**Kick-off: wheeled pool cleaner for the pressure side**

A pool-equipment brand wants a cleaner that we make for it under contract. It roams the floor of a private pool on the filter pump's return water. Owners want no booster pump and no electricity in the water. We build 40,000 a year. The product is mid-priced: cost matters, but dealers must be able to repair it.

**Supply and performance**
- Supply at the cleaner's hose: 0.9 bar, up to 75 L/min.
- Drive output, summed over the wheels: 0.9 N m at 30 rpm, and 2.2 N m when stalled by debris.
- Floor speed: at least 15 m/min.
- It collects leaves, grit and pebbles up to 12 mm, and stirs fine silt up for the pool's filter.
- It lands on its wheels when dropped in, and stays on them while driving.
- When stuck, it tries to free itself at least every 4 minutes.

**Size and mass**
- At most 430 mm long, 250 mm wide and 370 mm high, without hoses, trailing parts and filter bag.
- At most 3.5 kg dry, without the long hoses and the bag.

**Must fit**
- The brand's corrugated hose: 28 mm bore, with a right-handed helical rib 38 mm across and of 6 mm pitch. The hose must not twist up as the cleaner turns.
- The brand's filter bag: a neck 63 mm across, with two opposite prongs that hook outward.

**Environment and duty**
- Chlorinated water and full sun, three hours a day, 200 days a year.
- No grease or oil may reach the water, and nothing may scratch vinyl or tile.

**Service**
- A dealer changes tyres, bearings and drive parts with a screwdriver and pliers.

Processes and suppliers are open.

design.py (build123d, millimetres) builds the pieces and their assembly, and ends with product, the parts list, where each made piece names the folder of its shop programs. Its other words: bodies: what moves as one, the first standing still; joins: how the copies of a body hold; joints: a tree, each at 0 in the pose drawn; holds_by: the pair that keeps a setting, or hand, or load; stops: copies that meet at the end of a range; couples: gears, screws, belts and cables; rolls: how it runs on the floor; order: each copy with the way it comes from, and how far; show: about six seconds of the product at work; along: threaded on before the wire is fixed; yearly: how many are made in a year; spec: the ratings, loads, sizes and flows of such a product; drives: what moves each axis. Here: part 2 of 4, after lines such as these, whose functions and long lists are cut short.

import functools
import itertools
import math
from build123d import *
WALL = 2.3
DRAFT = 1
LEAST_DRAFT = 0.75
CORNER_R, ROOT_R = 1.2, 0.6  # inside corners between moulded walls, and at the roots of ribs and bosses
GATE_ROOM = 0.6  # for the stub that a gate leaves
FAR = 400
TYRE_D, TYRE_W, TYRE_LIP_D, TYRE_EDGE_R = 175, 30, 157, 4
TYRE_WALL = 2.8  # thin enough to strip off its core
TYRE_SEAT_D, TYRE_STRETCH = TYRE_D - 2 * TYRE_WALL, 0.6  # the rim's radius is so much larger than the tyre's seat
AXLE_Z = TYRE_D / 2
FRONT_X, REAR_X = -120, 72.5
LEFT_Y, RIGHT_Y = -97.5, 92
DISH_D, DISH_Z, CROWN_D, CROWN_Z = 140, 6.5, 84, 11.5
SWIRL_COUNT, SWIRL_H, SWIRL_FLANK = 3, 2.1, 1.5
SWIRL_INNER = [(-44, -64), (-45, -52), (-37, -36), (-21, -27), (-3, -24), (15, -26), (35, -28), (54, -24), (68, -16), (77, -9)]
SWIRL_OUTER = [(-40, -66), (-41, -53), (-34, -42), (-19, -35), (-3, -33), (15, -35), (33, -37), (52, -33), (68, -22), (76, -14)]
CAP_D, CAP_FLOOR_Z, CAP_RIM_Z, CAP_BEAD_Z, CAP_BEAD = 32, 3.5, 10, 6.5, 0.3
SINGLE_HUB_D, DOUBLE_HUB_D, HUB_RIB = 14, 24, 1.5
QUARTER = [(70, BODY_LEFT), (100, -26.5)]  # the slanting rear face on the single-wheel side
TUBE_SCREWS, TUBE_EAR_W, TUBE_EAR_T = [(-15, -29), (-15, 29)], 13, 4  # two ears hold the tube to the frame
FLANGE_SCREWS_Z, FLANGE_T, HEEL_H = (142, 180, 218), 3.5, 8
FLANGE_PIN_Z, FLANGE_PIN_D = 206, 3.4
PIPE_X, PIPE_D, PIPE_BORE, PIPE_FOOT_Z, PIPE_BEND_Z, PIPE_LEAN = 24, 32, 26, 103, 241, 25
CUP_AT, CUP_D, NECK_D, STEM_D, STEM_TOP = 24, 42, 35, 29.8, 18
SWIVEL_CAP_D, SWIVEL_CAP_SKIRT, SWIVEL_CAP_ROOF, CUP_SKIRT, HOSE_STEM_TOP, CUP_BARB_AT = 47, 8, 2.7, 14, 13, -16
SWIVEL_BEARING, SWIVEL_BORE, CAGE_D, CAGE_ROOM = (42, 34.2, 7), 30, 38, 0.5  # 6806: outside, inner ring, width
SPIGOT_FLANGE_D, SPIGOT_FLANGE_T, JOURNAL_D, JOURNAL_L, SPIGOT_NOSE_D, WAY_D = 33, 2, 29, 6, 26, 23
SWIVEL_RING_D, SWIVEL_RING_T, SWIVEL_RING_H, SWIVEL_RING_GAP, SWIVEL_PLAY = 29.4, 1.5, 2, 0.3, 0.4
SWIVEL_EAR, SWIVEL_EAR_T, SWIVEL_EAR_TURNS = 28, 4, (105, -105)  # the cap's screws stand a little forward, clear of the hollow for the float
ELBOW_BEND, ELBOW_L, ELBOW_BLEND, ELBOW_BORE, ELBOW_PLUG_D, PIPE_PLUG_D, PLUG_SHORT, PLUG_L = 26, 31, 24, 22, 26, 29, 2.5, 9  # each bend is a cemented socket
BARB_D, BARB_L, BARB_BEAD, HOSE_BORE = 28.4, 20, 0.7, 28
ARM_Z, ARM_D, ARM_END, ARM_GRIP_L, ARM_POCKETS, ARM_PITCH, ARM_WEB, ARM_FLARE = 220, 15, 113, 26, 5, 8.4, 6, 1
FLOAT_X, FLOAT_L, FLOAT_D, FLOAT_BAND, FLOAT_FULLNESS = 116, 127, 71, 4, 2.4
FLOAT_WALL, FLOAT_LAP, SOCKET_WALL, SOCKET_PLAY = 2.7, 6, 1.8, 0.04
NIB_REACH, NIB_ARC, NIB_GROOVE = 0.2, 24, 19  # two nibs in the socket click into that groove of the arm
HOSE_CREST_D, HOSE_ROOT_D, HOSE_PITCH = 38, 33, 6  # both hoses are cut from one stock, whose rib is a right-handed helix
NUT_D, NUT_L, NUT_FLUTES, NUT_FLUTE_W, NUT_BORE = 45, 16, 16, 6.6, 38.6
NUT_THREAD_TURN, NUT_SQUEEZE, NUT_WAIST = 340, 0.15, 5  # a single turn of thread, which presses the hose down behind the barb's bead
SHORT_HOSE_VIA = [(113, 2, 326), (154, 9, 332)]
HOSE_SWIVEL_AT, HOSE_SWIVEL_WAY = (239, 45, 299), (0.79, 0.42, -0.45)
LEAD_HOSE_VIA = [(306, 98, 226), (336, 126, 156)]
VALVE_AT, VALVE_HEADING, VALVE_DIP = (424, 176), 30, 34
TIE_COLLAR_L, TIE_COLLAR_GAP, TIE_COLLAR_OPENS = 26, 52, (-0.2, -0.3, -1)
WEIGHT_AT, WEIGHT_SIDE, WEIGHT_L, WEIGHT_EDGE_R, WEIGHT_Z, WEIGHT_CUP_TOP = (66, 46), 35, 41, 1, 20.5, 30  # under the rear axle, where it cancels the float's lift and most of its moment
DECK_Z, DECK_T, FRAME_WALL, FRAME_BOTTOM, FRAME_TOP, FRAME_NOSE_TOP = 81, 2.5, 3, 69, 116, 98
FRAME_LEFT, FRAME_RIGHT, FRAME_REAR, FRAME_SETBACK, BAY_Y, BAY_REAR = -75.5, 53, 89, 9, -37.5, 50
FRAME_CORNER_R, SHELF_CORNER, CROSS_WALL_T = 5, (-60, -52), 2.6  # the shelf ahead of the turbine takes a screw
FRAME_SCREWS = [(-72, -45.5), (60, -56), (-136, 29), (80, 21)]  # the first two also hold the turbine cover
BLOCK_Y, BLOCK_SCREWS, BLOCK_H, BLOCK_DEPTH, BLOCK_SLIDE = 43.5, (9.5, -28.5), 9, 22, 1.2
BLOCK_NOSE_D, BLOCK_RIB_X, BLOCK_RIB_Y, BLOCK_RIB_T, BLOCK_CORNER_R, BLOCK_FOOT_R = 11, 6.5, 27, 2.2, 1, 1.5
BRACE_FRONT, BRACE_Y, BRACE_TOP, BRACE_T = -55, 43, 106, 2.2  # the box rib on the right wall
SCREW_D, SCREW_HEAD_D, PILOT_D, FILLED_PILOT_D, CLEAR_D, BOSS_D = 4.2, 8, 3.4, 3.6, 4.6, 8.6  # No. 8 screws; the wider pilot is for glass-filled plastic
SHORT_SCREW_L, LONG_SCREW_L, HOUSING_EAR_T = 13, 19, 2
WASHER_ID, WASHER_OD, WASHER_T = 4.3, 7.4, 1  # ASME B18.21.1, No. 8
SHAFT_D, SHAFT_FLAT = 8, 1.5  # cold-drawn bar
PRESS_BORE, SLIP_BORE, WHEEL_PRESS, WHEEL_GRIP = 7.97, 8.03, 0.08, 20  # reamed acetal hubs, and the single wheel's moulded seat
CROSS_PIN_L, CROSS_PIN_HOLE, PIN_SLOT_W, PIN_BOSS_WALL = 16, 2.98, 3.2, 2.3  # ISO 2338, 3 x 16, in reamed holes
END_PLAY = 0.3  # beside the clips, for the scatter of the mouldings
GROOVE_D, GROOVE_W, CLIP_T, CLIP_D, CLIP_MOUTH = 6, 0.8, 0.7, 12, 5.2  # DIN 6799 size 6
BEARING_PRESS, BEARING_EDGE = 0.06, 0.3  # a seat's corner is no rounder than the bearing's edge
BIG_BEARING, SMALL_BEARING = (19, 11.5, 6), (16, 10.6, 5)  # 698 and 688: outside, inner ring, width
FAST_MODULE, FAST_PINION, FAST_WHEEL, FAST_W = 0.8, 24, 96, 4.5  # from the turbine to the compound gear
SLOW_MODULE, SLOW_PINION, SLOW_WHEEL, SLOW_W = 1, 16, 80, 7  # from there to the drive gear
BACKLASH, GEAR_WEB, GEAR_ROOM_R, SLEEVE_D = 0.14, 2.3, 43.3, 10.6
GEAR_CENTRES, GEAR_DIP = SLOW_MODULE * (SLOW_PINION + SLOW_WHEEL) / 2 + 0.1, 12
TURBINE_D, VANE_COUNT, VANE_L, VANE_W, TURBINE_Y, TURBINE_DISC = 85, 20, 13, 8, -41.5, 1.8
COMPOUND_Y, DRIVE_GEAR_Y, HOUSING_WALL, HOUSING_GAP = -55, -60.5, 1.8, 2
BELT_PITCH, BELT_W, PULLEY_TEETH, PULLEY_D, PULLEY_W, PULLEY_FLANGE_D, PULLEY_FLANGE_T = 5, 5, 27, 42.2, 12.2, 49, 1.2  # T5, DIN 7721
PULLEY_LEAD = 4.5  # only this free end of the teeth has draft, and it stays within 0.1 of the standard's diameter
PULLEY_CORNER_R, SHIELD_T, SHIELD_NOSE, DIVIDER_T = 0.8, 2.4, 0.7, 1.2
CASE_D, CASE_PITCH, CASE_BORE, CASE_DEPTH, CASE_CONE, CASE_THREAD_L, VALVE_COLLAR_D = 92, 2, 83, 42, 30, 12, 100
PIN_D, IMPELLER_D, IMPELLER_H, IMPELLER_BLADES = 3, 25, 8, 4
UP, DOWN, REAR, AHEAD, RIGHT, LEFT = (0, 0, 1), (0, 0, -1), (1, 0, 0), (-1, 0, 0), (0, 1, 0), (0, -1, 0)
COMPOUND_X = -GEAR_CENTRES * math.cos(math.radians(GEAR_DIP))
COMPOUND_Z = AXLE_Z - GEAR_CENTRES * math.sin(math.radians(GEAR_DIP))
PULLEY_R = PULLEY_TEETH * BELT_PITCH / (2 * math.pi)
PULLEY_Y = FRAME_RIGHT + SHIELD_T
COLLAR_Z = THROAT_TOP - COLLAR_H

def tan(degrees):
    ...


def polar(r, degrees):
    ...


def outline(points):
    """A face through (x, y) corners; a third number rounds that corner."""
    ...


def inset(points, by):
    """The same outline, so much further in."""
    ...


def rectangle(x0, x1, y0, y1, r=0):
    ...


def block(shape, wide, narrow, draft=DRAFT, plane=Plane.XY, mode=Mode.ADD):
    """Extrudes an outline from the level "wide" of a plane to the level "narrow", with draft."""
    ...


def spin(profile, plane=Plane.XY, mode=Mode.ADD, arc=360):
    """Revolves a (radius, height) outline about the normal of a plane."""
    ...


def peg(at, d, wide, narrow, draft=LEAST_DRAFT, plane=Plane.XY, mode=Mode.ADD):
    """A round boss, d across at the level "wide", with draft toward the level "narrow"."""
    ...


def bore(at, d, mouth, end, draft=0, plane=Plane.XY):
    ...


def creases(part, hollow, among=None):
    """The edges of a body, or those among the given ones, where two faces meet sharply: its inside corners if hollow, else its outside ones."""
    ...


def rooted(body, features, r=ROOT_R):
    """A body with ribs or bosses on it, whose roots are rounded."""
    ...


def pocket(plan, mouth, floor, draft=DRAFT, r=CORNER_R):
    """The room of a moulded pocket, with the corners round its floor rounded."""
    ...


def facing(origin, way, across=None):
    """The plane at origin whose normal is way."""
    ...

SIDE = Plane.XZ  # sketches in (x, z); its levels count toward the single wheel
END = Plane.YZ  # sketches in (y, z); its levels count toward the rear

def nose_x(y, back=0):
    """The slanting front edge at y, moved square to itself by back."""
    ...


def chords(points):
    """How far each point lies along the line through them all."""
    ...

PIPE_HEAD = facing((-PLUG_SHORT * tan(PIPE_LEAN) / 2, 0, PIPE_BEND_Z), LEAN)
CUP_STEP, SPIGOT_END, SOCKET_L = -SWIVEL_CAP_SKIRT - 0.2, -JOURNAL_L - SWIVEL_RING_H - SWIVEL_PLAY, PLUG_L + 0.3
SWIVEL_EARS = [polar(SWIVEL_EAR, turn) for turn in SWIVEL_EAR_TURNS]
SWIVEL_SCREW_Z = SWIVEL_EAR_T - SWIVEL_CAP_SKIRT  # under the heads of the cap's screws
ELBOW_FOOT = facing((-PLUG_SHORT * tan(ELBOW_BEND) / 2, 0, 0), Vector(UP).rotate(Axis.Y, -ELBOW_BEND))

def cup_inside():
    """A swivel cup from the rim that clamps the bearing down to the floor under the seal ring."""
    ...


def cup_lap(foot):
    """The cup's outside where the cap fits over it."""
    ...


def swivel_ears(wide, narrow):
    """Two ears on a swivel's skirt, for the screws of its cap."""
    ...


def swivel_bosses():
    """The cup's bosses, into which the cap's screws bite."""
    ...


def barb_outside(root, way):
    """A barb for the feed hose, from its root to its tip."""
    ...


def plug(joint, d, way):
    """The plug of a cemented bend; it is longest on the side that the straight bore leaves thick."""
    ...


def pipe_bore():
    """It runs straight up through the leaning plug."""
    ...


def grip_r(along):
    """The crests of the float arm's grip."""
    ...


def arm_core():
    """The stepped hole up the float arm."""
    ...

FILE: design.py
def make_feed_pipe():
    shoulder, top_r = PIPE_FOOT_Z + 6, PIPE_D / 2 - 0.3
    arm = facing((0, 0, ARM_Z), REAR)
    arm_end = ARM_END - PIPE_X
    with BuildPart() as pipe:
        spin([(0, PIPE_FOOT_Z), (JOURNAL_D / 2 - 0.5, PIPE_FOOT_Z), (JOURNAL_D / 2, PIPE_FOOT_Z + 1), (JOURNAL_D / 2, shoulder - 0.2), (PIPE_D / 2, shoulder), (PIPE_D / 2, shoulder + 12),
              (top_r, PIPE_BEND_Z + 12), (0, PIPE_BEND_Z + 12)])
        split(bisect_by=PIPE_HEAD, keep=Keep.BOTTOM)
        add(plug(PIPE_HEAD, PIPE_PLUG_D, 1))
        # float arm: a ribbed grip on a hollow stem with four rows of pockets, which end short of its flared root
        grip = [(grip_r(k) - 0.5 * (k % 2), arm_end - ARM_GRIP_L + k) for k in range(ARM_GRIP_L)]
        spin([(0, 0), (ARM_D / 2 + ARM_FLARE, 0), (ARM_D / 2 + ARM_FLARE, PIPE_D / 2 - 2), (ARM_D / 2, PIPE_D / 2 + 4), *grip, (ARM_D / 2 - 1.4, arm_end), (0, arm_end)], arm)
        for k in range(ARM_POCKETS):
            x = arm_end - ARM_GRIP_L - 2 - k * ARM_PITCH
            for side, up in itertools.product((1, -1), repeat=2):
                block(rectangle(x - ARM_PITCH + 2.2, x, ARM_Z + up * ARM_WEB / 2, ARM_Z + up * ARM_D, 1), side * ARM_D / 2, side * ARM_WEB / 2, 2, SIDE, Mode.SUBTRACT)
        arm_core()
        # flange to the vacuum tube
        low, high = FLANGE_SCREWS_Z[0] - 7, FLANGE_SCREWS_Z[-1] + 7
        block([(-PIPE_X - 6, low, 3), (-PIPE_D / 2 + 2, low), (-PIPE_D / 2 + 2, high), (-PIPE_X - 6, high, 3)], 0, FLANGE_T, 2, SIDE)
        for z in FLANGE_SCREWS_Z:
            peg((-PIPE_X, z), BOSS_D + 0.4, 1, SHORT_SCREW_L - FLANGE_T, DRAFT, SIDE)
            bore((-PIPE_X, z), PILOT_D + 0.15, -1, SHORT_SCREW_L, LEAST_DRAFT, SIDE)
        peg((-PIPE_X, FLANGE_PIN_Z), FLANGE_PIN_D, 0, -FLANGE_T - 1, 2, SIDE)
        pipe_bore()
    return pipe.part


def float_half(skin):
    """Half of the float's egg, from its girth to its pole."""
    r, length = FLOAT_D / 2 - skin, FLOAT_L / 2 - skin
    turns = [math.radians(t) for t in (0, 14, 30, 45, 60, 74, 84, 90)]
    points = [Vector(r * abs(math.cos(t)) ** (2 / FLOAT_FULLNESS) * (t < 1.57), length * math.sin(t) ** (2 / FLOAT_FULLNESS)) for t in turns]
    curve = Edge.make_spline(points, [Vector(-tan(DRAFT), 1), Vector(-1, 0)])
    return Face(Wire([curve, Edge.make_line(points[-1], (0, 0)), Edge.make_line((0, 0), points[0])]))


def float_band():
    r = FLOAT_D / 2
    spin([(r - 1, 0), (r + 0.6, 0), (r + 0.5, FLOAT_BAND - 1), (r - 1, FLOAT_BAND + 0.5)])


def make_float_nose():
    floor, grip_z, r = FLOAT_X - ARM_END - 0.5, FLOAT_X - ARM_END + ARM_GRIP_L, FLOAT_D / 2
    mouth = 2 * (grip_r(grip_z - FLOAT_L / 2) + SOCKET_PLAY)
    crest, nib_z = grip_r(NIB_GROOVE), grip_z - NIB_GROOVE
    with BuildPart() as socket:
        peg((0, 0), mouth + 2 * SOCKET_WALL, FLOAT_L / 2, floor - SOCKET_WALL, 0.9)
        spin(float_half(FLOAT_WALL / 2), mode=Mode.INTERSECT)
    with BuildPart() as half:
        spin(float_half(0))
        float_band()
        spin(float_half(FLOAT_WALL), mode=Mode.SUBTRACT)
        add(socket.part)
        bore((0, 0), mouth, FLOAT_L / 2, floor, LEAST_DRAFT)
        for turn in (0, 180):
            spin([(crest - NIB_REACH, nib_z), (crest + NIB_REACH, nib_z - 1.4), (crest + NIB_REACH, nib_z + 1.4)], Plane.XY.rotated((0, 0, turn - NIB_ARC / 2)), arc=NIB_ARC)
        spin([(r - FLOAT_WALL - 1, 0), (r - 1.25, 0), (r - 1.33, FLOAT_LAP + 0.2), (r - FLOAT_WALL - 1, FLOAT_LAP + 0.2)], mode=Mode.SUBTRACT)  # socket for the cemented lap
    return half.part


def make_float_tail():
    r = FLOAT_D / 2
    with BuildPart() as half:
        spin(float_half(0))
        float_band()
        spin(float_half(FLOAT_WALL), mode=Mode.SUBTRACT)
        spin([(r - FLOAT_WALL, 0), (r - FLOAT_WALL + 0.1, -FLOAT_LAP), (r - 1.38, -FLOAT_LAP), (r - 1.3, 0)])  # tongue for the cemented lap
    return half.part


# ---------------------------------------------------------------- swivels, nuts and hoses

def spigot_outside(stem_top):
    """The turning half of a swivel from its nose to the top of its stem; the bearing sits on its flange, at z = 0."""
    nose, r, seat, top, stem = SPIGOT_NOSE_D / 2, JOURNAL_D / 2, SWIVEL_BORE / 2 + 0.04, SWIVEL_BEARING[2], STEM_D / 2 + 0.05
    return [(nose - 0.3, SPIGOT_END), (nose - 0.04, SPIGOT_END + 0.4), (nose, -JOURNAL_L), (r - 0.06, -JOURNAL_L), (r, -SPIGOT_FLANGE_T), (SPIGOT_FLANGE_D / 2, -SPIGOT_FLANGE_T),
            (SPIGOT_FLANGE_D / 2 - 0.06, 0), (seat, 0), (stem, top), (stem - (stem_top - top) * tan(LEAST_DRAFT), stem_top)]


def socket_inside(plug_d, mouth, way):
    """A socket for a cemented plug, from its mouth to its floor."""
    return [(plug_d / 2 + 0.11, mouth), (plug_d / 2 + 0.02, mouth + way * SOCKET_L)]


def make_feed_cup():
    foot, floor = -SWIVEL_CAP_SKIRT, SOCKET_L - CUP_AT
    with BuildPart() as cup:
        spin([*cup_lap(foot), (CAGE_D / 2 + 0.2, foot), (CAGE_D / 2 + 0.1, foot + 2.8), (NECK_D / 2, foot + 2.8), (PIPE_D / 2 + 0.3, -CUP_AT), *socket_inside(PIPE_PLUG_D, -CUP_AT, 1),
              (PIPE_BORE / 2 + 0.3, floor), *cup_inside()[::-1]])
        block(rectangle(CUP_D / 2 + 0.1 - GATE_ROOM, CUP_D, -CUP_D, CUP_D), 0, foot, LEAST_DRAFT, mode=Mode.SUBTRACT)  # a flat for the gate, under the cap
        for turn in SWIVEL_EAR_TURNS:  # each boss stands on a web from the neck, which also fills the groove above it
            radial_ribs(1, NECK_D / 2 - 2, CAGE_D / 2 + 1, 2.8, foot + 3, foot, turn)
            radial_ribs(1, NECK_D / 2 - 2, SWIVEL_EAR, 2.6, foot, foot - 8, turn)
        swivel_bosses()
    return cup.part


def make_feed_spigot():
    with BuildPart() as spigot:
        spin([*spigot_outside(STEM_TOP), *socket_inside(ELBOW_PLUG_D, STEM_TOP, -1), (WAY_D / 2 - 0.2, STEM_TOP - SOCKET_L), (WAY_D / 2, SPIGOT_END)])
    return spigot.part


def make_hose_spigot():
    with BuildPart() as spigot:
        spin([*spigot_outside(HOSE_STEM_TOP), *barb_outside(HOSE_STEM_TOP, 1), (WAY_D / 2 - 0.5, HOSE_STEM_TOP + BARB_L), (WAY_D / 2, SPIGOT_END)])
    return spigot.part


def make_hose_cup():
    r, step = SWIVEL_CAP_D / 2, CUP_STEP
    with BuildPart() as cup:  # its skirt carries on the outside of the cap
        spin([*cup_lap(step), (r, step), (r - 0.1, -CUP_SKIRT), (r - 2.2, -CUP_SKIRT), (r - 2.3, step - 2.2), (CAGE_D / 2 + 0.2, step - 2.2), (CAGE_D / 2 + 0.1, step + 3), (NECK_D / 2, step + 3),
              (NECK_D / 2 - 0.2, step - 2), (STEM_D / 2 + 0.1, -CUP_SKIRT), (STEM_D / 2, CUP_BARB_AT), *barb_outside(CUP_BARB_AT, -1), (WAY_D / 2, CUP_BARB_AT - BARB_L), *cup_inside()[::-1]])
        swivel_ears(-SWIVEL_CAP_SKIRT, 1 - CUP_SKIRT)
        swivel_bosses()
    return cup.part


def make_swivel_cap():
    """Its roof bears on the bearing's outer ring, and two screws hold its ears to the cup."""
    r, roof, hole = SWIVEL_CAP_D / 2, SWIVEL_BEARING[2], STEM_D / 2 + 0.5
    top = roof + SWIVEL_CAP_ROOF
    with BuildPart() as cap:
        spin([(CUP_D / 2 + 0.15, -SWIVEL_CAP_SKIRT), (r, -SWIVEL_CAP_SKIRT), (r - 0.25, roof - 0.2, 2), (r - 3.2, top, 2), (hole + 0.1, top), (hole, roof + CAGE_ROOM),
              (CAGE_D / 2 - 0.5, roof + CAGE_ROOM), (CAGE_D / 2, roof), (CUP_D / 2, roof, BEARING_EDGE)])
        swivel_ears(-SWIVEL_CAP_SKIRT, SWIVEL_SCREW_Z)
        for at in SWIVEL_EARS:
            bore(at, CLEAR_D + 0.2, -SWIVEL_CAP_SKIRT - 1, SWIVEL_SCREW_Z + 1)
    return cap.part


def make_swivel_ring():
    """A split seal ring; the water presses it against the cup's bore and the journal's shoulder."""
    r = SWIVEL_RING_D / 2
    with BuildPart() as ring:
        spin(rectangle(r - SWIVEL_RING_T, r, -SWIVEL_RING_H, 0))
        block(rectangle(-r - 1, 0, -SWIVEL_RING_GAP / 2, SWIVEL_RING_GAP / 2), 0, -SWIVEL_RING_H, 0, mode=Mode.SUBTRACT)
    return ring.part


def elbow_bore():
    """It runs straight from the barb out through the leaning plug."""
    return bore((0, 0), ELBOW_BORE, ELBOW_L + BARB_L, -2 * PLUG_L, LEAST_DRAFT)


def make_feed_elbow():
    """Its axis is that of its barb; its outside blends round to the leaning foot."""
    r, foot = STEM_D / 2, ELBOW_FOOT
    with BuildPart() as elbow:
        loft([plane * Face(Wire.make_circle(r)) for plane in (foot, Plane.XY.offset(ELBOW_BLEND))])
        spin([(0, ELBOW_BLEND), (r, ELBOW_BLEND), (r, ELBOW_L), *barb_outside(ELBOW_L, 1), (0, ELBOW_L + BARB_L)])
        spin([(ELBOW_PLUG_D / 2, 0), (ELBOW_PLUG_D, -1), (ELBOW_PLUG_D, ELBOW_PLUG_D / 2 * tan(2))], foot, Mode.SUBTRACT)  # draft on the shoulder
        add(plug(foot, ELBOW_PLUG_D, -1))
        elbow_bore()
    return elbow.part


def flutes(count, r, width, depth, z0, z1):
    """Finger grooves round a nut; they deepen toward z1, for draft."""
    for k in range(count):
        groove = [(r - depth, -width / 2 + 0.4), (r + 2, -width / 2 - 0.8), (r + 2, width / 2 + 0.8), (r - depth, width / 2 - 0.4)]
        block(groove, z1, z0, LEAST_DRAFT, Plane.XY.rotated((0, 0, k * 360 / count)), Mode.SUBTRACT)


def thread_turn(section, turn=NUT_THREAD_TURN):
    """A (radius, height) section, swept along the hose nut's thread."""
    helix = Edge.make_helix(HOSE_PITCH, HOSE_PITCH * turn / 360, HOSE_ROOT_D / 2, center=(0, 0, HOSE_PITCH))
    return sweep(Plane((0, 0, HOSE_PITCH), REAR, LEFT) * outline(section), helix, is_frenet=True)


def make_hose_nut():
    r, room, crest = NUT_D / 2, NUT_BORE / 2, HOSE_ROOT_D / 2 - NUT_SQUEEZE
    flank = [(crest, 0.35), (room, 2.3), (room + (NUT_L - 2.3) * tan(LEAST_DRAFT), NUT_L), (room + 0.8, NUT_L)]  # the bore is drafted away from the thread
    with BuildPart() as turn:
        thread_turn([*flank, *((x, -z) for x, z in flank[::-1])])
        peg((0, 0), NUT_D, 0, NUT_L, 0, mode=Mode.INTERSECT)
    with BuildPart() as nut:  # it screws onto the hose's own rib
        spin([(room + 0.3, 0), (r - 0.9, 0), (r - 0.25, 0.7), (r, NUT_L), (room + 0.35, NUT_L), (room + 0.2, NUT_WAIST)])
        flutes(NUT_FLUTES, r, NUT_FLUTE_W, 0.8, NUT_L - 1, -0.5)
        add(turn.part)
        spin([(0, NUT_L - 1.4), (room - 0.4, NUT_L - 1.4), (room + 1, NUT_L), (0, NUT_L)], mode=Mode.SUBTRACT)
    return nut.part


def make_tie_collar():
    r, t = HOSE_CREST_D / 2 - 0.3, 3
    jaw = TIE_COLLAR_GAP
    with BuildPart() as collar:
        spin([(r + 0.3, 0), (r + t + 0.6, 0), (r + t + 0.2, TIE_COLLAR_L), (r + 0.7, TIE_COLLAR_L)], Plane.XY.rotated((0, 0, jaw)), arc=360 - 2 * jaw)
        for side in (1, -1):  # flared thumb tabs
            tab = [polar(r + 0.8, side * (jaw + 6)), polar(r + 0.8, side * (jaw - 2)), polar(r + 17, side * (jaw - 4)), polar(r + 17, side * (jaw + 0.5))]
            block(tab, 0, TIE_COLLAR_L, LEAST_DRAFT)
        block(rectangle(-r - 11, -r - 1.8, -7, 7, 1.5), 0, 12, DRAFT)  # eye for the bag's tie
        block(rectangle(-r - 8.8, -r - t - 0.8, -4.8, 4.8, 1), 13, -1, DRAFT, mode=Mode.SUBTRACT)
    return collar.part


def run(start, way, via, end, end_way, straight, end_straight=None):
    """A hose's centre line: straight over each fitting, a spline between."""
    start, way, end, end_way = Vector(start), Vector(way).normalized(), Vector(end), Vector(end_way).normalized()
    points = [start + way * straight, *map(Vector, via), end - end_way * (end_straight or straight)]
    curve = Edge.make_spline(points, [way, end_way], parameters=chords(points), scale=False)
    return Wire([Edge.make_line(start, points[0]), curve, Edge.make_line(points[-1], end)])


def station(path, length):
    """The plane square to a centre line, so far along it."""
    share = min(max(length / path.length, 0), 1)
    way = path.tangent_at(share)
    return facing(path.position_at(share), way, Vector(0.3, -1, 0.1).cross(way) if abs(way.Y) < 0.6 else Vector(UP).cross(way))


def rings(path, stations):
    """Circles of the given (length, diameter) along a centre line, none twisted against the one before; a third item sets one off centre."""
    circles, across = [], None
    for length, d, *off_centre in stations:
        plane = station(path, length)
        across = plane.x_dir if across is None else (across - plane.z_dir * across.dot(plane.z_dir)).normalized()
        circles.append(Wire.make_circle(d / 2, Plane(sum(off_centre, plane.origin), across, plane.z_dir)))
    return circles


def helical_end(nut):
    """The hose's rib inside a nut, as (length from the end, diameter, offset): a round that winds about the centre line."""
    steps = [k * HOSE_PITCH / 8 for k in range(int(8 * (NUT_L - 0.5) / HOSE_PITCH) + 1)]
    throw = nut.x_dir * (HOSE_ROOT_D - HOSE_CREST_D) / 4
    return [(length, (HOSE_CREST_D + HOSE_ROOT_D) / 2, throw.rotate(Axis((0, 0, 0), nut.z_dir), 360 * length / HOSE_PITCH)) for length in steps]


def corrugated_hose(path, first_nut, last_nut):
    count = round((path.length - 2 * NUT_L) / HOSE_PITCH)
    pitch, root, depth = (path.length - 2 * NUT_L) / count, HOSE_ROOT_D, HOSE_CREST_D - HOSE_ROOT_D
    rib = [(0, root), (0.2, root + 0.72 * depth), (0.5, root + depth), (0.8, root + 0.72 * depth)]
    ribs = [(NUT_L + (k + share) * pitch, d) for k in range(count) for share, d in rib]
    first, last = helical_end(first_nut), [(path.length - length, *rest) for length, *rest in helical_end(last_nut)[::-1]]
    outer, n = rings(path, [*first, *ribs, (path.length - NUT_L, root), *last]), len(first)
    inner = rings(path, [(0, HOSE_BORE), *((NUT_L + k * pitch, HOSE_BORE) for k in range(count + 1)), (path.length, HOSE_BORE)])
    skins = [Shell.make_loft(circles) for circles in (outer[:n], *(outer[n + k * len(rib):n + 1 + (k + 1) * len(rib)] for k in range(count)), outer[-n:])]
    skins += [Shell.make_loft(circles, ruled=True) for circles in (outer[n - 1:n + 1], outer[-n - 1:1 - n], inner)]
    with BuildPart() as hose:
        add(Solid(Shell([*(face for skin in skins for face in skin.faces()), *(Face(outer[k], [inner[k]]) for k in (0, -1))])).fix())
    return hose.part


def plain_hose(path, outer, inner):
    with BuildPart() as hose:
        for stretch in path.edges():
            with BuildSketch(station(stretch, 0)):
                Circle(outer / 2)
                Circle(inner / 2, mode=Mode.SUBTRACT)
            sweep(path=stretch)
    return hose.part


FEED_SWIVEL = Plane(Pos(PIPE_X, 0, 0) * PIPE_HEAD.offset(CUP_AT).location)
FEED_ELBOW = FEED_SWIVEL.offset(STEM_TOP).location * ELBOW_FOOT.location.inverse()
FEED_BARB = Plane(FEED_ELBOW).offset(ELBOW_L)
HOSE_SWIVEL = facing(HOSE_SWIVEL_AT, HOSE_SWIVEL_WAY)
OUTLET_BARB_AT, INLET_BARB_AT = 10 + CASE_CONE + 4, -CASE_DEPTH - CASE_CONE - 4
VALVE_WAY = Vector(REAR).rotate(Axis.Y, VALVE_DIP).rotate(Axis.Z, VALVE_HEADING)
VALVE_Z = (BARB_L - INLET_BARB_AT) * math.sin(math.radians(VALVE_DIP)) + (BARB_D / 2 - 0.9) * math.cos(math.radians(VALVE_DIP))  # its inlet rests on the floor
VALVE = facing((*VALVE_AT, VALVE_Z), -VALVE_WAY, Vector(UP).cross(VALVE_WAY).rotate(Axis((0, 0, 0), VALVE_WAY), 120))
SHORT_HOSE = run(FEED_BARB.origin, FEED_BARB.z_dir, SHORT_HOSE_VIA, HOSE_SWIVEL.offset(CUP_BARB_AT).origin, HOSE_SWIVEL_WAY, BARB_L, NUT_L + TIE_COLLAR_L)
LEAD_HOSE = run(HOSE_SWIVEL.offset(HOSE_STEM_TOP).origin, HOSE_SWIVEL_WAY, LEAD_HOSE_VIA, VALVE.offset(OUTLET_BARB_AT).origin, VALVE_WAY, BARB_L)
NUTS = [FEED_BARB, facing(HOSE_SWIVEL.offset(CUP_BARB_AT).origin, -HOSE_SWIVEL.z_dir), VALVE.offset(OUTLET_BARB_AT), HOSE_SWIVEL.offset(HOSE_STEM_TOP)]


def make_short_hose():
    return corrugated_hose(SHORT_HOSE, NUTS[0], NUTS[1])


def make_lead_hose():
    return corrugated_hose(LEAD_HOSE, NUTS[3], NUTS[2])


# ---------------------------------------------------------------- wheels; z points outward from the tyre's middle

RIM_HALF = TYRE_W / 2 - TYRE_WALL
DISC_BACK = CAP_FLOOR_Z - WALL


CAP_SEAT_R = CAP_D / 2 + GATE_ROOM  # the cap is gated at its rim
WHEEL_FACE = [(CAP_SEAT_R, CROWN_Z), (CAP_D / 2 + 3, CROWN_Z, 8), (CROWN_D / 2, DISH_Z, 60), (DISH_D / 2, DISH_Z), (DISH_D / 2 + 0.5, DISH_Z + 2), (TYRE_LIP_D / 2 - 1, RIM_HALF)]


def face_z(r):
    """The height of the wheel's outer face at the radius r."""
    return next((a[1] + (b[1] - a[1]) * (r - a[0]) / (b[0] - a[0]) for a, b in zip(WHEEL_FACE, WHEEL_FACE[1:]) if r <= b[0]), RIM_HALF)


def swirl():
    """One S-shaped rib with sloping flanks, which follows the wheel's face from rim to rim."""
    sections = []
    for inner, outer in zip(map(Vector, SWIRL_INNER), map(Vector, SWIRL_OUTER)):
        width, levels = (outer - inner).length, [face_z(p.length) for p in (inner, outer)]
        flank, foot = min(SWIRL_FLANK, width / 4), min(levels) - 1.2
        tops = [min(z + SWIRL_H, RIM_HALF + 0.8) for z in levels]
        across = Plane(inner, outer - inner, (outer - inner).cross(Vector(UP)))
        sections.append(across * outline([(-flank / 2, foot), (width + flank / 2, foot), (width - flank, tops[1]), (flank, tops[0])]))
    with BuildPart() as rib:
        loft(sections)
        peg((0, 0), TYRE_LIP_D - 3, 0, TYRE_W, 2, mode=Mode.INTERSECT)
    return rib.part


@functools.cache
def wheel_disc():
    """Rim, dished disc with its three swirling ribs, and the recess for the cap."""
    seat, recess, rib = TYRE_SEAT_D / 2 + TYRE_STRETCH, CAP_D / 2 - 1, swirl()
    with BuildPart() as disc:
        spin([(0, CAP_FLOOR_Z), (recess - 0.3, CAP_FLOOR_Z, ROOT_R), (recess, CAP_BEAD_Z - 0.3), (recess - CAP_BEAD, CAP_BEAD_Z + 0.2), (recess, CAP_BEAD_Z + 1.2), (recess + 0.15, CAP_RIM_Z),
              (CAP_SEAT_R, CAP_RIM_Z), *WHEEL_FACE, (seat + 0.4, RIM_HALF), (seat, -RIM_HALF), (seat - 2, -RIM_HALF), (seat - 2.35, RIM_HALF - WALL - 0.5), (seat - 2.9, RIM_HALF - WALL),
              (TYRE_LIP_D / 2 + 0.5, RIM_HALF - WALL), (DISH_D / 2 + 1, DISH_Z - WALL, 2), (CROWN_D / 2, DISH_Z - WALL, 60), (CAP_D / 2 + 2.2, CROWN_Z - WALL - 0.2, CORNER_R),
              (recess + 2.2, DISC_BACK + 3), (recess + 2.1, DISC_BACK), (0, DISC_BACK)])
        with PolarLocations(0, SWIRL_COUNT):
            add(rib)
    return disc.part


def flatted(d, flat=SHAFT_FLAT):
    """A round of d with a flat on its +y side."""
    r, y = d / 2, d / 2 - flat
    x = math.sqrt(r * r - y * y)
    return Face(Wire([Edge.make_three_point_arc((-x, y), (0, -r), (x, y)), Edge.make_line((x, y), (-x, y))]))


def flatted_bore(mouth, end, grip):
    """A seat for the drive shaft's flatted end: a drafted lead-in from mouth, then a straight press fit up to end."""
    land, lead = end - grip, (end - grip - mouth) * tan(LEAST_DRAFT)
    loft([Plane.XY.offset(z) * flatted(SHAFT_D - WHEEL_PRESS + 2 * out) for z, out in ((mouth, lead + 0.4), (mouth + 0.5, lead), (land, 0), (end, 0))], ruled=True, mode=Mode.SUBTRACT)


def radial_ribs(count, r0, r1, thick, wide, narrow, phase=0):
    for k in range(count):
        block(rectangle(r0, r1, -thick / 2, thick / 2), wide, narrow, LEAST_DRAFT, Plane.XY.rotated((0, 0, phase + k * 360 / count)))


def make_single_wheel():
    end = LEFT_Y - FRAME_LEFT + 2 * END_PLAY
    hub = spin([(0, DISC_BACK + 1), (SINGLE_HUB_D / 2 + 0.35, DISC_BACK + 1), (SINGLE_HUB_D / 2, end + 1.5), (BIG_BEARING[1] / 2 - 0.3, end), (0, end)])
    with BuildPart() as ribs:
        radial_ribs(6, SINGLE_HUB_D / 2 - 1, CAP_D / 2, HUB_RIB + 0.2, DISC_BACK + 0.5, -RIM_HALF, 30)
    with BuildPart() as wheel:
        add(rooted(rooted(wheel_disc(), [hub], CORNER_R), ribs.solids()))
        flatted_bore(end, CAP_FLOOR_Z, WHEEL_GRIP)
    return wheel.part


HUB_END = PULLEY_Y - RIGHT_Y
PULLEY_L = PULLEY_W + PULLEY_FLANGE_T
HUB_KEYS, KEY_H = 3, 1.2


def make_double_wheel():
    r, seat, width = DOUBLE_HUB_D / 2, (BIG_BEARING[0] - BEARING_PRESS) / 2, BIG_BEARING[2]
    shoulder = HUB_END + PULLEY_L
    hub = spin([(0, DISC_BACK + 1), (r + 0.45, DISC_BACK + 1), (r + 0.05, shoulder), (r - 0.13, HUB_END + 0.5), (r - 0.5, HUB_END), (0, HUB_END)])
    with BuildPart() as wheel:
        add(rooted(wheel_disc(), [hub], CORNER_R))
        radial_ribs(HUB_KEYS, r - 1, r + 3, HUB_RIB + 0.4, DISC_BACK + 0.5, shoulder)
        radial_ribs(HUB_KEYS, r - 1, r + KEY_H, HUB_RIB - 0.1, shoulder, HUB_END + 1)
        spin([(0, CAP_FLOOR_Z + 1), (seat + 0.5, CAP_FLOOR_Z + 1), (seat, CAP_FLOOR_Z - 1.8), (seat, CAP_FLOOR_Z - width), (seat - 0.8, CAP_FLOOR_Z - width), (seat - 1.25, HUB_END + width),
              (seat, HUB_END + width), (seat, HUB_END + 1.8), (seat + 0.5, HUB_END - 1), (0, HUB_END - 1)], mode=Mode.SUBTRACT)  # seats for two 698 bearings
    return wheel.part


def make_tyre():
    r, seat, lip, half = TYRE_D / 2, TYRE_SEAT_D / 2, TYRE_LIP_D / 2, TYRE_W / 2
    with BuildPart() as tyre:
        spin([(lip, -half, 1), (r, -half, TYRE_EDGE_R), (r, half, TYRE_EDGE_R), (lip, half, 1), (lip, RIM_HALF), (seat, RIM_HALF), (seat, -RIM_HALF), (lip, -RIM_HALF)])
    return tyre.part


def make_hub_cap():
    r, skirt, top = CAP_D / 2, CAP_D / 2 - 1 - CAP_BEAD + 0.03, CROWN_Z + 1
    with BuildPart() as cap:
        spin([(0, top + 0.3), (r - 6, top + 0.3), (r - 5, top), (r - 0.05, top, 1.2), (r, CAP_RIM_Z), (skirt + 0.35, CAP_RIM_Z), (skirt, CAP_BEAD_Z + 0.15), (skirt + CAP_BEAD - 0.08, CAP_BEAD_Z - 0.3),
              (skirt - 0.3, CAP_FLOOR_Z + 0.5), (skirt - 1.2, CAP_FLOOR_Z + 0.5), (skirt - 1.35, top - 1.8), (0, top - 1.6)])
    return cap.part


# ---------------------------------------------------------------- belt drive; z points to the two-wheel side

def toothed(grow=0):
    """The outline of a T5 pulley; one of its teeth lies on the y axis."""
    tip, root = PULLEY_D / 2 + grow, PULLEY_D / 2 - 1.4 + grow
    corners = []
    for k in range(PULLEY_TEETH):
        middle = 90 + (k + 0.5) * 360 / PULLEY_TEETH
        for r, across in ((tip, -1.5 + grow), (root, -0.95 + grow), (root, 0.95 - grow), (tip, 1.5 - grow)):
            corners.append(polar(r, middle + math.degrees(across / PULLEY_R)))
    return corners


def pulley(hub_d, dish=0):
    """A toothed rim on a flange, round a hub; dish sinks the middle of its outer face."""
    rim, floor = PULLEY_D / 2 - 3.2, PULLEY_W - 0.4 - dish
    loft([Plane.XY.offset(z) * outline(toothed(grow)) for z, grow in ((0, -PULLEY_LEAD * tan(0.6)), (PULLEY_LEAD, 0), (PULLEY_W, 0))], ruled=True)
    spin([(0, PULLEY_W), (PULLEY_FLANGE_D / 2, PULLEY_W), (PULLEY_FLANGE_D / 2 - 0.05, PULLEY_L), (0, PULLEY_L)])
    spin([(hub_d / 2, -1), (rim + 0.1, -1), (rim - 0.15, floor, PULLEY_CORNER_R), (hub_d / 2 + 0.25, floor, PULLEY_CORNER_R)], mode=Mode.SUBTRACT)
    if dish:
        bore((0, 0), 2 * rim - 3, PULLEY_L, PULLEY_L - dish, 10)

def pin_slot(mouth, floor):
    """The slot in which a cross pin drives its hub."""
    return block(rectangle(-PIN_SLOT_W / 2, PIN_SLOT_W / 2, -CROSS_PIN_L / 2 - 0.3, CROSS_PIN_L / 2 + 0.3), mouth, floor, LEAST_DRAFT, mode=Mode.SUBTRACT)


def pin_boss(wide, narrow):
    half, reach = PIN_SLOT_W / 2 + PIN_BOSS_WALL, CROSS_PIN_L / 2 + 0.3 + PIN_BOSS_WALL
    block(rectangle(-half, half, -reach, reach, 2), wide, narrow, LEAST_DRAFT)


PULLEY_DISH, PULLEY_PIN_AT, PULLEY_SLOT = 1.2, 4, (0, 9)  # the dish takes the shaft's clip


def make_transfer_pulley():
    web = PULLEY_W - PULLEY_DISH
    with BuildPart() as rim:
        pulley(SHAFT_D + 5, PULLEY_DISH)
    with BuildPart() as spokes:
        pin_boss(web, 0)
        radial_ribs(4, SHAFT_D / 2 + 1, PULLEY_R - 3, HUB_RIB, web, 2)
    with BuildPart() as wheel:
        add(rooted(rim.part, [spokes.part], PULLEY_CORNER_R / 2))
        pin_slot(*PULLEY_SLOT)
        spin([(0, 0), (SLIP_BORE / 2 + 0.5, 0), (SLIP_BORE / 2, 0.5), (SLIP_BORE / 2, PULLEY_L), (0, PULLEY_L)], mode=Mode.SUBTRACT)  # reamed
    return wheel.part


def make_wheel_pulley():
    r = DOUBLE_HUB_D / 2
    with BuildPart() as wheel:
        pulley(DOUBLE_HUB_D + 5.4)
        spin([(0, -1), (r - 0.19, -1), (r + 0.01, PULLEY_L - 0.5), (r + 0.5, PULLEY_L), (0, PULLEY_L)], mode=Mode.SUBTRACT)
        for k in range(HUB_KEYS):
            block(rectangle(r - 1, r + KEY_H + 0.15, -HUB_RIB / 2 - 0.05, HUB_RIB / 2 + 0.05), PULLEY_L, 0.9, LEAST_DRAFT, Plane.XY.rotated((0, 0, k * 360 / HUB_KEYS)), Mode.SUBTRACT)
    return wheel.part


def make_belt_divider():
    with BuildPart() as ring:
        peg((0, 0), PULLEY_FLANGE_D, 0, DIVIDER_T, 2)
        block(toothed(-0.04), -1, DIVIDER_T + 1, 0, mode=Mode.SUBTRACT)
    return ring.part


def make_bearing_shield():
    r, nose, hole = PULLEY_FLANGE_D / 2, BIG_BEARING[1] / 2 - 0.2, SHAFT_D / 2 + 0.1
    with BuildPart() as shield:
        spin([(hole, 0), (nose, 0), (nose + 0.5, SHIELD_NOSE), (r, SHIELD_NOSE), (r - 0.05, SHIELD_T - 0.4), (nose + 0.3, SHIELD_T - 0.4), (nose, SHIELD_T), (hole, SHIELD_T)])
    return shield.part


def belt_teeth(span):
    return round(2 * span / BELT_PITCH) + PULLEY_TEETH


def toothed_belt(span):
    """A T5 belt round two equal pulleys, at the origin and at x = span."""
    def spot(length, height):
        turn = math.pi * PULLEY_R
        side, length = divmod(length, span + turn)
        if length < span:
            x, y = length, PULLEY_R + height
        else:
            x, y = polar(PULLEY_R + height, 90 - math.degrees((length - span) / PULLEY_R))
            x += span
        return (span - x, -y) if side % 2 else (x, y)
    land = PULLEY_D / 2 - PULLEY_R + 0.04
    tooth = [(-1.3, land), (-0.88, land - 1.2), (0.88, land - 1.2), (1.3, land)]
    with BuildPart() as belt:
        with BuildSketch():
            with Locations((span / 2, 0)):
                SlotCenterToCenter(span, 2 * (PULLEY_R + land + 1))
            add(outline([spot((k + 0.5) * BELT_PITCH + along, height) for k in range(belt_teeth(span)) for along, height in tooth]), mode=Mode.SUBTRACT)
        extrude(amount=BELT_W)
    return belt.part


def make_short_belt():
    return toothed_belt(REAR_X)


def make_long_belt():
    return toothed_belt(-FRONT_X)


BLOCK_FACE = FRAME_RIGHT - FRAME_WALL - 0.2
STUB_GROOVES = [BLOCK_FACE - BLOCK_DEPTH - GROOVE_W - 0.2, RIGHT_Y + CAP_FLOOR_Z + END_PLAY]  # none at its root, where it is bent most
STUB_FROM, STUB_TO = STUB_GROOVES[0] - 1.7, STUB_GROOVES[1] + 2.5
BLOCK_MID = BLOCK_FACE - BLOCK_DEPTH / 2
BLOCK_ROW = BLOCK_Y - BLOCK_MID  # where its screws stand
STUB_KEY_W, STUB_KEY_D = 3, 6.8
STUB_KEY_GROOVE = BLOCK_MID - STUB_KEY_W / 2


def grooved_shaft(start, end, grooves):
    """A shaft with chamfered ends; grooves are (from, width, diameter)."""
    r = SHAFT_D / 2
    steps = [point for z, width, d in sorted(grooves) for point in ((r, z), (d / 2, z), (d / 2, z + width), (r, z + width))]
    spin([(0, start), (r - 0.5, start), (r, start + 0.5), *steps, (r, end - 0.5), (r - 0.5, end), (0, end)])


def clip_grooves(places):
    return [(z, GROOVE_W, GROOVE_D) for z in places]


def make_stub_axle():
    with BuildPart() as stub:
        grooved_shaft(STUB_FROM, STUB_TO, [(STUB_KEY_GROOVE, STUB_KEY_W, STUB_KEY_D), *clip_grooves(STUB_GROOVES)])
    return stub.part


def stub_in_block():
    return Pos(0, -BLOCK_MID, 0) * make_stub_axle().rotate(Axis.X, -90)


def axle_tray(hand):
    """The tray that is moulded round a stub axle; its origin lies in the stub's key groove, and hand is 1 at the rear, -1 at the front."""
    foot, barrel, half = DECK_Z - AXLE_Z, SHAFT_D / 2 + 2.4, BLOCK_DEPTH / 2
    top, nose = foot + BLOCK_H, BLOCK_MID - FRAME_RIGHT
    near, far = BLOCK_SCREWS
    plan = [(hand * x, y, r) for x, y, r in ((near + 6, half, 3), (far - 6, half, 3), (far - 6, BLOCK_ROW - 4, 3), (-7, -half, 4), (7, -half, 4), (near + 6, BLOCK_ROW - 5, 3))]
    reach = CLEAR_D / 2 + BLOCK_SLIDE
    slots = [rectangle(hand * x - reach, hand * x + reach, BLOCK_ROW - CLEAR_D / 2, BLOCK_ROW + CLEAR_D / 2, CLEAR_D / 2 - 0.1) for x in BLOCK_SCREWS]
    with BuildPart() as pockets:
        block(inset(plan, 2), top + 1, foot + 2.5)
        for slot in slots:
            block(inset(slot, -2.6), foot, top + 2, mode=Mode.SUBTRACT)
        block(rectangle(-barrel, barrel, -FAR, FAR), foot, top + 2, mode=Mode.SUBTRACT)
        fillet([e for e in creases(pockets.part, False) if e.center().Z < top], BLOCK_CORNER_R)
    with BuildPart() as tray:
        block(plan, 0, foot)
        fillet(tray.faces().sort_by(Axis.Z)[0].edges(), BLOCK_FOOT_R)  # it clears the rounded corner of the frame
        block(plan, 0, top)
        add(pockets.part, mode=Mode.SUBTRACT)
        spin([(0, half - 0.3), (barrel - 1.2, half - 0.4), (barrel - 0.3, half - 1.5), (barrel - 0.3, 0.5 - half), (BLOCK_NOSE_D / 2, -half - 0.3), (BLOCK_NOSE_D / 2, nose + 0.03), (0, nose - 0.07)], SIDE)  # its nose is the wheel's shoulder
        for slot in slots:  # for tensioning the belt
            block(slot, top + 0.5, foot - 0.5, LEAST_DRAFT, mode=Mode.SUBTRACT)
    return tray.part


def axle_block(hand):
    tray, stub = axle_tray(hand), stub_in_block()
    with BuildPart() as piece:
        add(tray)
        add(stub, mode=Mode.SUBTRACT)
    return piece.part


def make_rear_axle_block():
    return axle_block(1)


def make_front_axle_block():
    return axle_block(-1)


# ---------------------------------------------------------------- frame

DECK_MID = DECK_Z - DECK_T / 2
ROOM_CORNER_R = FRAME_CORNER_R - FRAME_WALL
FRAME_PLAN = [(x, y, FRAME_CORNER_R) for x, y in ((nose_x(FRAME_LEFT, FRAME_SETBACK), FRAME_LEFT), (QUARTER[0][0] - 3.5, FRAME_LEFT), (FRAME_REAR, -35), (FRAME_REAR, 33), (FRAME_REAR + 7, 40),
                                                  (FRAME_REAR + 7, FRAME_RIGHT), (nose_x(FRAME_RIGHT, FRAME_SETBACK), FRAME_RIGHT))]
FRAME_INSIDE = inset(FRAME_PLAN, FRAME_WALL)
DECK_HOLE = [(78, 0, 12), (40, BAY_Y + 3.7, 25), (-97, BAY_Y + 3.7, 32), (-97, 37, 32), (20, 37, 40)]
BLOCK_HOLES = [(x + hand * along, BLOCK_Y) for x, hand in ((REAR_X, 1), (FRONT_X, -1)) for along in BLOCK_SCREWS]
SHOULDER, BIG_SHOULDER_D, SMALL_SHOULDER_D, SHAFT_HOLE_D = 1.2, 17, 14, 11
POST_CORE_TOP = COLLAR_Z - SHORT_SCREW_L + 2
SMALL_LUG_Y = BAY_Y + FRAME_WALL + 1
SMALL_SEAT_Y = SMALL_LUG_Y - 1 - SMALL_BEARING[2]


def bearing_lug(x, z, r, y0, y1):
    """A boss round a bearing seat, with straight cheeks down or up to the parting at the deck."""
    with BuildPart() as lug:
        block(rectangle(x - r - 0.15, x + r + 0.15, y0, y1), DECK_MID, z + r + 1, LEAST_DRAFT)
        block(rectangle(x - r - 0.15, x + r + 0.15, y0, y1), DECK_MID, z - r - 1, LEAST_DRAFT)
        way = math.copysign(1, z - DECK_MID)
        cheeks = [(x - r, z + way * r, r - 0.5), (x + r, z + way * r, r - 0.5), (x + r + 0.3, DECK_MID), (x + r - 2.5, z - way * r, r - 4), (x - r + 2.5, z - way * r, r - 4), (x - r - 0.3, DECK_MID)]
        block(cheeks, -y0 + 1, -y1 - 1, 0, SIDE, Mode.INTERSECT)
    return lug.part


def bearing_seat(x, z, bearing, mouth, way, through):
    """A seat that opens at y = mouth and goes in toward way, then a hole of diameter through."""
    r, width = (bearing[0] - BEARING_PRESS) / 2, bearing[2]
    spin([(0, -0.5), (r + 0.5, -0.5), (r, 0.5), (r, width), (through / 2, width), (through / 2, width + SHOULDER + 1), (0, width + SHOULDER + 1)], facing((x, mouth, z), (0, way, 0), REAR), Mode.SUBTRACT)


def frame_corner(wall, y):
    """The corner of a room, where the inside of that wall of the frame reaches y."""
    (x0, y0, _), (x1, y1, _) = FRAME_INSIDE[wall], FRAME_INSIDE[(wall + 1) % len(FRAME_INSIDE)]
    return x0 + (x1 - x0) * (y - y0) / (y1 - y0), y, ROOM_CORNER_R


def frame_walls():
    """The walls round the bay for the gears and round the deck, which are drafted both ways from the parting."""
    bay = [*FRAME_INSIDE[:2], frame_corner(1, BAY_Y), frame_corner(-1, BAY_Y)]
    hold = [frame_corner(-1, BAY_Y + FRAME_WALL), (FRAME_REAR - FRAME_WALL, BAY_Y + FRAME_WALL, ROOM_CORNER_R), *FRAME_INSIDE[3:]]
    shelves = [rectangle(-FAR, *SHELF_CORNER, 0), rectangle(BAY_REAR - 1.5, FAR, -FAR, 0)]
    with BuildPart() as walls:
        for level, face in ((FRAME_TOP, DECK_Z), (FRAME_BOTTOM, DECK_Z - DECK_T)):
            flare = abs(level - DECK_MID) * tan(LEAST_DRAFT)
            with BuildPart(mode=Mode.PRIVATE) as room:
                add(pocket(inset(bay, -flare), level, face, LEAST_DRAFT))
                with BuildPart(mode=Mode.PRIVATE) as well:  # the bay is open between its two shelves
                    block(inset(bay, -flare), level, DECK_MID, LEAST_DRAFT)
                    for shelf in shelves:
                        block(shelf, DECK_MID, level, LEAST_DRAFT, mode=Mode.SUBTRACT)
                add(well.part)
            block(FRAME_PLAN, DECK_MID, level, LEAST_DRAFT)
            add([room.part, pocket(inset(hold, -flare), level, face, LEAST_DRAFT)], mode=Mode.SUBTRACT)
    return walls.part


def make_frame():
    big, small = BIG_BEARING[0] / 2 + 2.5, SMALL_BEARING[0] / 2 + 2.2
    reach = BIG_BEARING[2] + SHOULDER
    drive_lugs = [bearing_lug(0, AXLE_Z, big, FRAME_RIGHT - reach, FRAME_RIGHT - 0.5), bearing_lug(0, AXLE_Z, big, FRAME_LEFT + 0.5, FRAME_LEFT + reach)]
    compound_lugs = [bearing_lug(COMPOUND_X, COMPOUND_Z, big, FRAME_LEFT + 0.02, FRAME_LEFT + reach), bearing_lug(COMPOUND_X, COMPOUND_Z, small, SMALL_SEAT_Y, SMALL_LUG_Y)]
    cross_wall = block(rectangle(BAY_REAR, BAY_REAR + CROSS_WALL_T, FRAME_LEFT + 1.5, BAY_Y + 1.5), DECK_MID, FRAME_TOP, LEAST_DRAFT)
    ribs = [block(rectangle(x + side * BLOCK_RIB_X - BLOCK_RIB_T / 2, x + side * BLOCK_RIB_X + BLOCK_RIB_T / 2, BLOCK_RIB_Y, FRAME_RIGHT - 1.5), DECK_MID, foot, LEAST_DRAFT)
            for (x, foot), side in itertools.product(((FRONT_X, FRAME_BOTTOM), (REAR_X, WEIGHT_Z + WEIGHT_L + END_PLAY)), (-1, 1))]  # under the axle blocks; the rear pair holds the weight down
    bosses = [peg(at, BOSS_D, DECK_MID, DECK_Z + BLOCK_H + WASHER_T - LONG_SCREW_L - 1) for at in BLOCK_HOLES]
    brace = rectangle(BRACE_FRONT, TUBE_SCREWS[1][0] + BRACE_T / 2, BRACE_Y, FRAME_RIGHT - 1)
    box_rib = block(brace, DECK_MID, BRACE_TOP, LEAST_DRAFT)
    box_room = pocket(rectangle(brace[0][0] + BRACE_T - 0.2, brace[1][0] - BRACE_T + 0.2, BRACE_Y + BRACE_T - 0.2, FRAME_RIGHT - FRAME_WALL + 0.2, ROOM_CORNER_R), BRACE_TOP + CORNER_R, DECK_Z, LEAST_DRAFT)
    walls = rooted(rooted(frame_walls(), [cross_wall], CORNER_R), [*ribs, *bosses[1::2], box_rib, *drive_lugs])
    with BuildPart() as frame:
        add([walls, *bosses[::2]])
        add(box_room, mode=Mode.SUBTRACT)
        block(DECK_HOLE, DECK_Z + CORNER_R, DECK_Z - DECK_T - CORNER_R, 0, mode=Mode.SUBTRACT)
        y = FRAME_SCREWS[1][1]
        block([(y - 5.6, DECK_Z), (y + 5.6, DECK_Z), (y + 6.4, FRAME_TOP + 1), (y - 6.4, FRAME_TOP + 1)], BAY_REAR - 2, BAY_REAR + 4, 0, END, Mode.SUBTRACT)  # for the cover's ear
        block([(-40, FRAME_TOP + 0.01), (-100, FRAME_NOSE_TOP), (-FAR, FRAME_NOSE_TOP), (-FAR, FAR), (-40, FAR)], -FAR, FAR, 0, SIDE, Mode.SUBTRACT)
        add(compound_lugs)
        for (x, y), wall in zip(TUBE_SCREWS, (BAY_Y + 1.5, BRACE_Y + 1)):  # posts for the vacuum tube's ears, each on a web to the nearest wall
            peg((x, y), BOSS_D + 0.8, DECK_MID, COLLAR_Z)
            block(rectangle(x - 1.5, x + 1.5, y, wall), DECK_MID, BRACE_TOP - 2, LEAST_DRAFT)
            bore((x, y), FILLED_PILOT_D, COLLAR_Z, POST_CORE_TOP)
            bore((x, y), FILLED_PILOT_D + 1.2, DECK_MID, POST_CORE_TOP, LEAST_DRAFT)
        for at in BLOCK_HOLES:
            bore(at, FILLED_PILOT_D, DECK_Z + 1, FRAME_BOTTOM)
        for at in FRAME_SCREWS:
            bore(at, CLEAR_D + 0.2, DECK_Z + 1, DECK_Z - DECK_T - 1)
        for x in (FRONT_X, REAR_X):  # notches for the noses of the axle blocks
            half = BLOCK_NOSE_D / 2 + BLOCK_SLIDE + 1
            block([(x - half, DECK_Z, 3), (x + half, DECK_Z, 3), (x + half + 1, FRAME_TOP + 1), (x - half - 1, FRAME_TOP + 1)], -FRAME_RIGHT - 1, -FRAME_RIGHT + FRAME_WALL + 2 * CORNER_R, 0, SIDE, Mode.SUBTRACT)
        bearing_seat(0, AXLE_Z, BIG_BEARING, FRAME_RIGHT, -1, BIG_SHOULDER_D)
        bearing_seat(0, AXLE_Z, BIG_BEARING, FRAME_LEFT, 1, BIG_SHOULDER_D)
        bearing_seat(COMPOUND_X, COMPOUND_Z, BIG_BEARING, FRAME_LEFT, 1, BIG_SHOULDER_D)
        bearing_seat(COMPOUND_X, COMPOUND_Z, SMALL_BEARING, SMALL_SEAT_Y, 1, SMALL_SHOULDER_D)
        block(rectangle(-CLIP_D / 2 - 0.6, CLIP_D / 2 + 0.6, FRAME_RIGHT - reach - 1, FRAME_RIGHT - BIG_BEARING[2] + 0.4), AXLE_Z + big + 1, AXLE_Z, LEAST_DRAFT, mode=Mode.SUBTRACT)  # the way in for a clip
        bore((0, AXLE_Z), SHAFT_HOLE_D, -BAY_Y + 1, -BAY_Y - FRAME_WALL - 1, plane=SIDE)
    return frame.part


# ---------------------------------------------------------------- turbine and gears; z points to the single wheel

def spur(module, teeth, phase=0, backlash=BACKLASH):
    """The outline of an involute spur gear of 20 degrees, with a tooth at the angle phase."""
    pitch = module * teeth / 2
    base, tip, root = pitch * math.cos(math.radians(20)), pitch + module, pitch - 1.25 * module

    def half_tooth(r):
        pressure = math.acos(min(base / r, 1))
        return math.degrees((math.pi * module - backlash) / (4 * pitch) + tan(20) - math.radians(20) - math.tan(pressure) + pressure)
    start = max(base, root)
    radii = (start, (start + tip) / 2, tip)
    edges = []
    for k in range(teeth):
        middle = phase + k * 360 / teeth
        up = [polar(r, middle - half_tooth(r)) for r in radii]
        down = [polar(r, middle + half_tooth(r)) for r in radii[::-1]]
        edges += [Edge.make_three_point_arc(*up), Edge.make_line(up[-1], down[0]), Edge.make_three_point_arc(*down)]
        gap = [polar(r, middle + turn) for r, turn in ((start, half_tooth(start)), (root, half_tooth(start)), (root, 360 / teeth - half_tooth(start)), (start, 360 / teeth - half_tooth(start)))]
        edges += [Edge.make_line(a, b) for a, b in zip(gap, gap[1:]) if math.dist(a, b) > 1e-6]
    return Face(Wire(edges))


def gear_wheel(module, teeth, width, phase, hub_d):
    """A large gear with a gap at the angle phase, thinned to a web between rim and hub."""
    rim, depth = module * (teeth / 2 - 1.25) - 2.2, (width - GEAR_WEB) / 2
    block(spur(module, teeth, phase + 180 / teeth), 0, width, 0)
    for face, floor in ((-0.1, depth), (width + 0.1, width - depth)):
        spin([(hub_d / 2, face), (rim, face), (rim - 0.6, floor), (hub_d / 2 + 0.6, floor)], mode=Mode.SUBTRACT)


MESH = 180 + GEAR_DIP  # the way from the drive shaft to the compound shaft
TURBINE_L, TURBINE_SEAT = TURBINE_Y - DRIVE_GEAR_Y - 0.8, 2 * SMALL_BEARING[2]  # the seat takes two bearings
COMPOUND_L = COMPOUND_Y - FRAME_LEFT - BIG_BEARING[2] - END_PLAY
SLEEVE_END = DRIVE_GEAR_Y - TURBINE_Y + TURBINE_SEAT + END_PLAY  # the drive gear's long hub reaches into the turbine, up to its bearings
GEAR_SLOT = (SLOW_W, SLOW_W - PIN_D - 0.1)


def make_turbine():
    r, back, seat = TURBINE_D / 2, VANE_W + TURBINE_DISC, (SMALL_BEARING[0] - BEARING_PRESS) / 2
    with BuildPart() as vane:  # curved, to scoop the jet
        block([(r - VANE_L, -0.9), (r - VANE_L / 2, 0.9, 14), (r - 0.4, -1.6), (r - 0.2, 0), (r - VANE_L / 2, 2.6, 15), (r - VANE_L, 0.8)], VANE_W + 0.2, 0, LEAST_DRAFT)
    hubs = [spin([(0, 0), (seat + 2, 0), (seat + 2.15, VANE_W + 0.2), (0, VANE_W + 0.2)]), peg((0, 0), FAST_MODULE * (FAST_PINION + 2) + 0.3, back - 0.2, TURBINE_L - FAST_W - 1, DRAFT)]
    disc = peg((0, 0), TURBINE_D, VANE_W, back, 2)
    with BuildPart() as turbine:
        add(rooted(disc, hubs, TURBINE_DISC / 2))
        with PolarLocations(0, VANE_COUNT):
            add(vane.part)
        block(spur(FAST_MODULE, FAST_PINION, MESH), TURBINE_L - FAST_W - 1, TURBINE_L, 0)
        room = SLEEVE_D / 2 + 0.7
        spin([(0, -1), (seat + 0.4, -1), (seat + 0.08, 0.4), (seat, 4.2), (seat, TURBINE_SEAT), (seat - 1, TURBINE_SEAT), (room + 0.15, TURBINE_SEAT + 1), (room, TURBINE_L + 1), (0, TURBINE_L + 1)],
             mode=Mode.SUBTRACT)
    return turbine.part


def make_compound_gear():
    with BuildPart() as gear:
        gear_wheel(FAST_MODULE, FAST_WHEEL, FAST_W, GEAR_DIP, SLOW_MODULE * (SLOW_PINION + 2) + 0.3)
        block(spur(SLOW_MODULE, SLOW_PINION, GEAR_DIP), FAST_W, FAST_W + SLOW_W + 1, 0)
        peg((0, 0), BIG_BEARING[1] - 0.4, FAST_W + SLOW_W + 1, COMPOUND_L, 2)
        r = PRESS_BORE / 2
        spin([(0, 0), (r, 0), (r, COMPOUND_L - 0.5), (r + 0.5, COMPOUND_L), (0, COMPOUND_L)], mode=Mode.SUBTRACT)  # reamed
    return gear.part


def make_drive_gear():
    r, (top, floor) = SLIP_BORE / 2, GEAR_SLOT
    with BuildPart() as gear:
        gear_wheel(SLOW_MODULE, SLOW_WHEEL, SLOW_W, MESH, SHAFT_D + 4.6)
        spin([(0, SLEEVE_END), (SLEEVE_D / 2, SLEEVE_END), (SLEEVE_D / 2 + 0.12, 0), (0, 0)])
        pin_boss(SLOW_W / 2, top)
        pin_slot(top, floor)
        spin([(0, SLEEVE_END), (r, SLEEVE_END), (r, top - 0.5), (r + 0.5, top), (0, top)], mode=Mode.SUBTRACT)  # reamed
    return gear.part


# The shafts lie along z, which is the product's -y.
DRIVE_SHAFT_GROOVES = [-PULLEY_Y - PULLEY_L + PULLEY_DISH - END_PLAY - GROOVE_W, -FRAME_RIGHT + BIG_BEARING[2], -TURBINE_Y - GROOVE_W, -LEFT_Y + CAP_FLOOR_Z]
DRIVE_SHAFT_ENDS = (DRIVE_SHAFT_GROOVES[0] - 1.7, DRIVE_SHAFT_GROOVES[-1] + 2.5)
DRIVE_SHAFT_FLAT_FROM = -FRAME_LEFT + END_PLAY  # outside the bearing, whose seat stays round
CROSS_PINS = [-DRIVE_GEAR_Y + GEAR_SLOT[1] + PIN_D / 2, -PULLEY_Y - PULLEY_PIN_AT]
COMPOUND_SHAFT_ENDS = (-SMALL_LUG_Y + 0.3, -FRAME_LEFT + 0.5)
COMPOUND_SHAFT_GROOVES = [-SMALL_SEAT_Y, -COMPOUND_Y - GROOVE_W]


def make_drive_shaft():
    """Cross pins drive the gear and the transfer pulley, a flat the single wheel."""
    with BuildPart() as shaft:
        grooved_shaft(*DRIVE_SHAFT_ENDS, clip_grooves(DRIVE_SHAFT_GROOVES))
        block(rectangle(-SHAFT_D, SHAFT_D, SHAFT_D / 2 - SHAFT_FLAT, SHAFT_D), DRIVE_SHAFT_FLAT_FROM, DRIVE_SHAFT_ENDS[1], 0, mode=Mode.SUBTRACT)
        for z in CROSS_PINS:
            bore((0, z), CROSS_PIN_HOLE, -SHAFT_D, SHAFT_D, plane=SIDE)
    return shaft.part


def make_compound_shaft():
    with BuildPart() as shaft:
        grooved_shaft(*COMPOUND_SHAFT_ENDS, clip_grooves(COMPOUND_SHAFT_GROOVES))
    return shaft.part
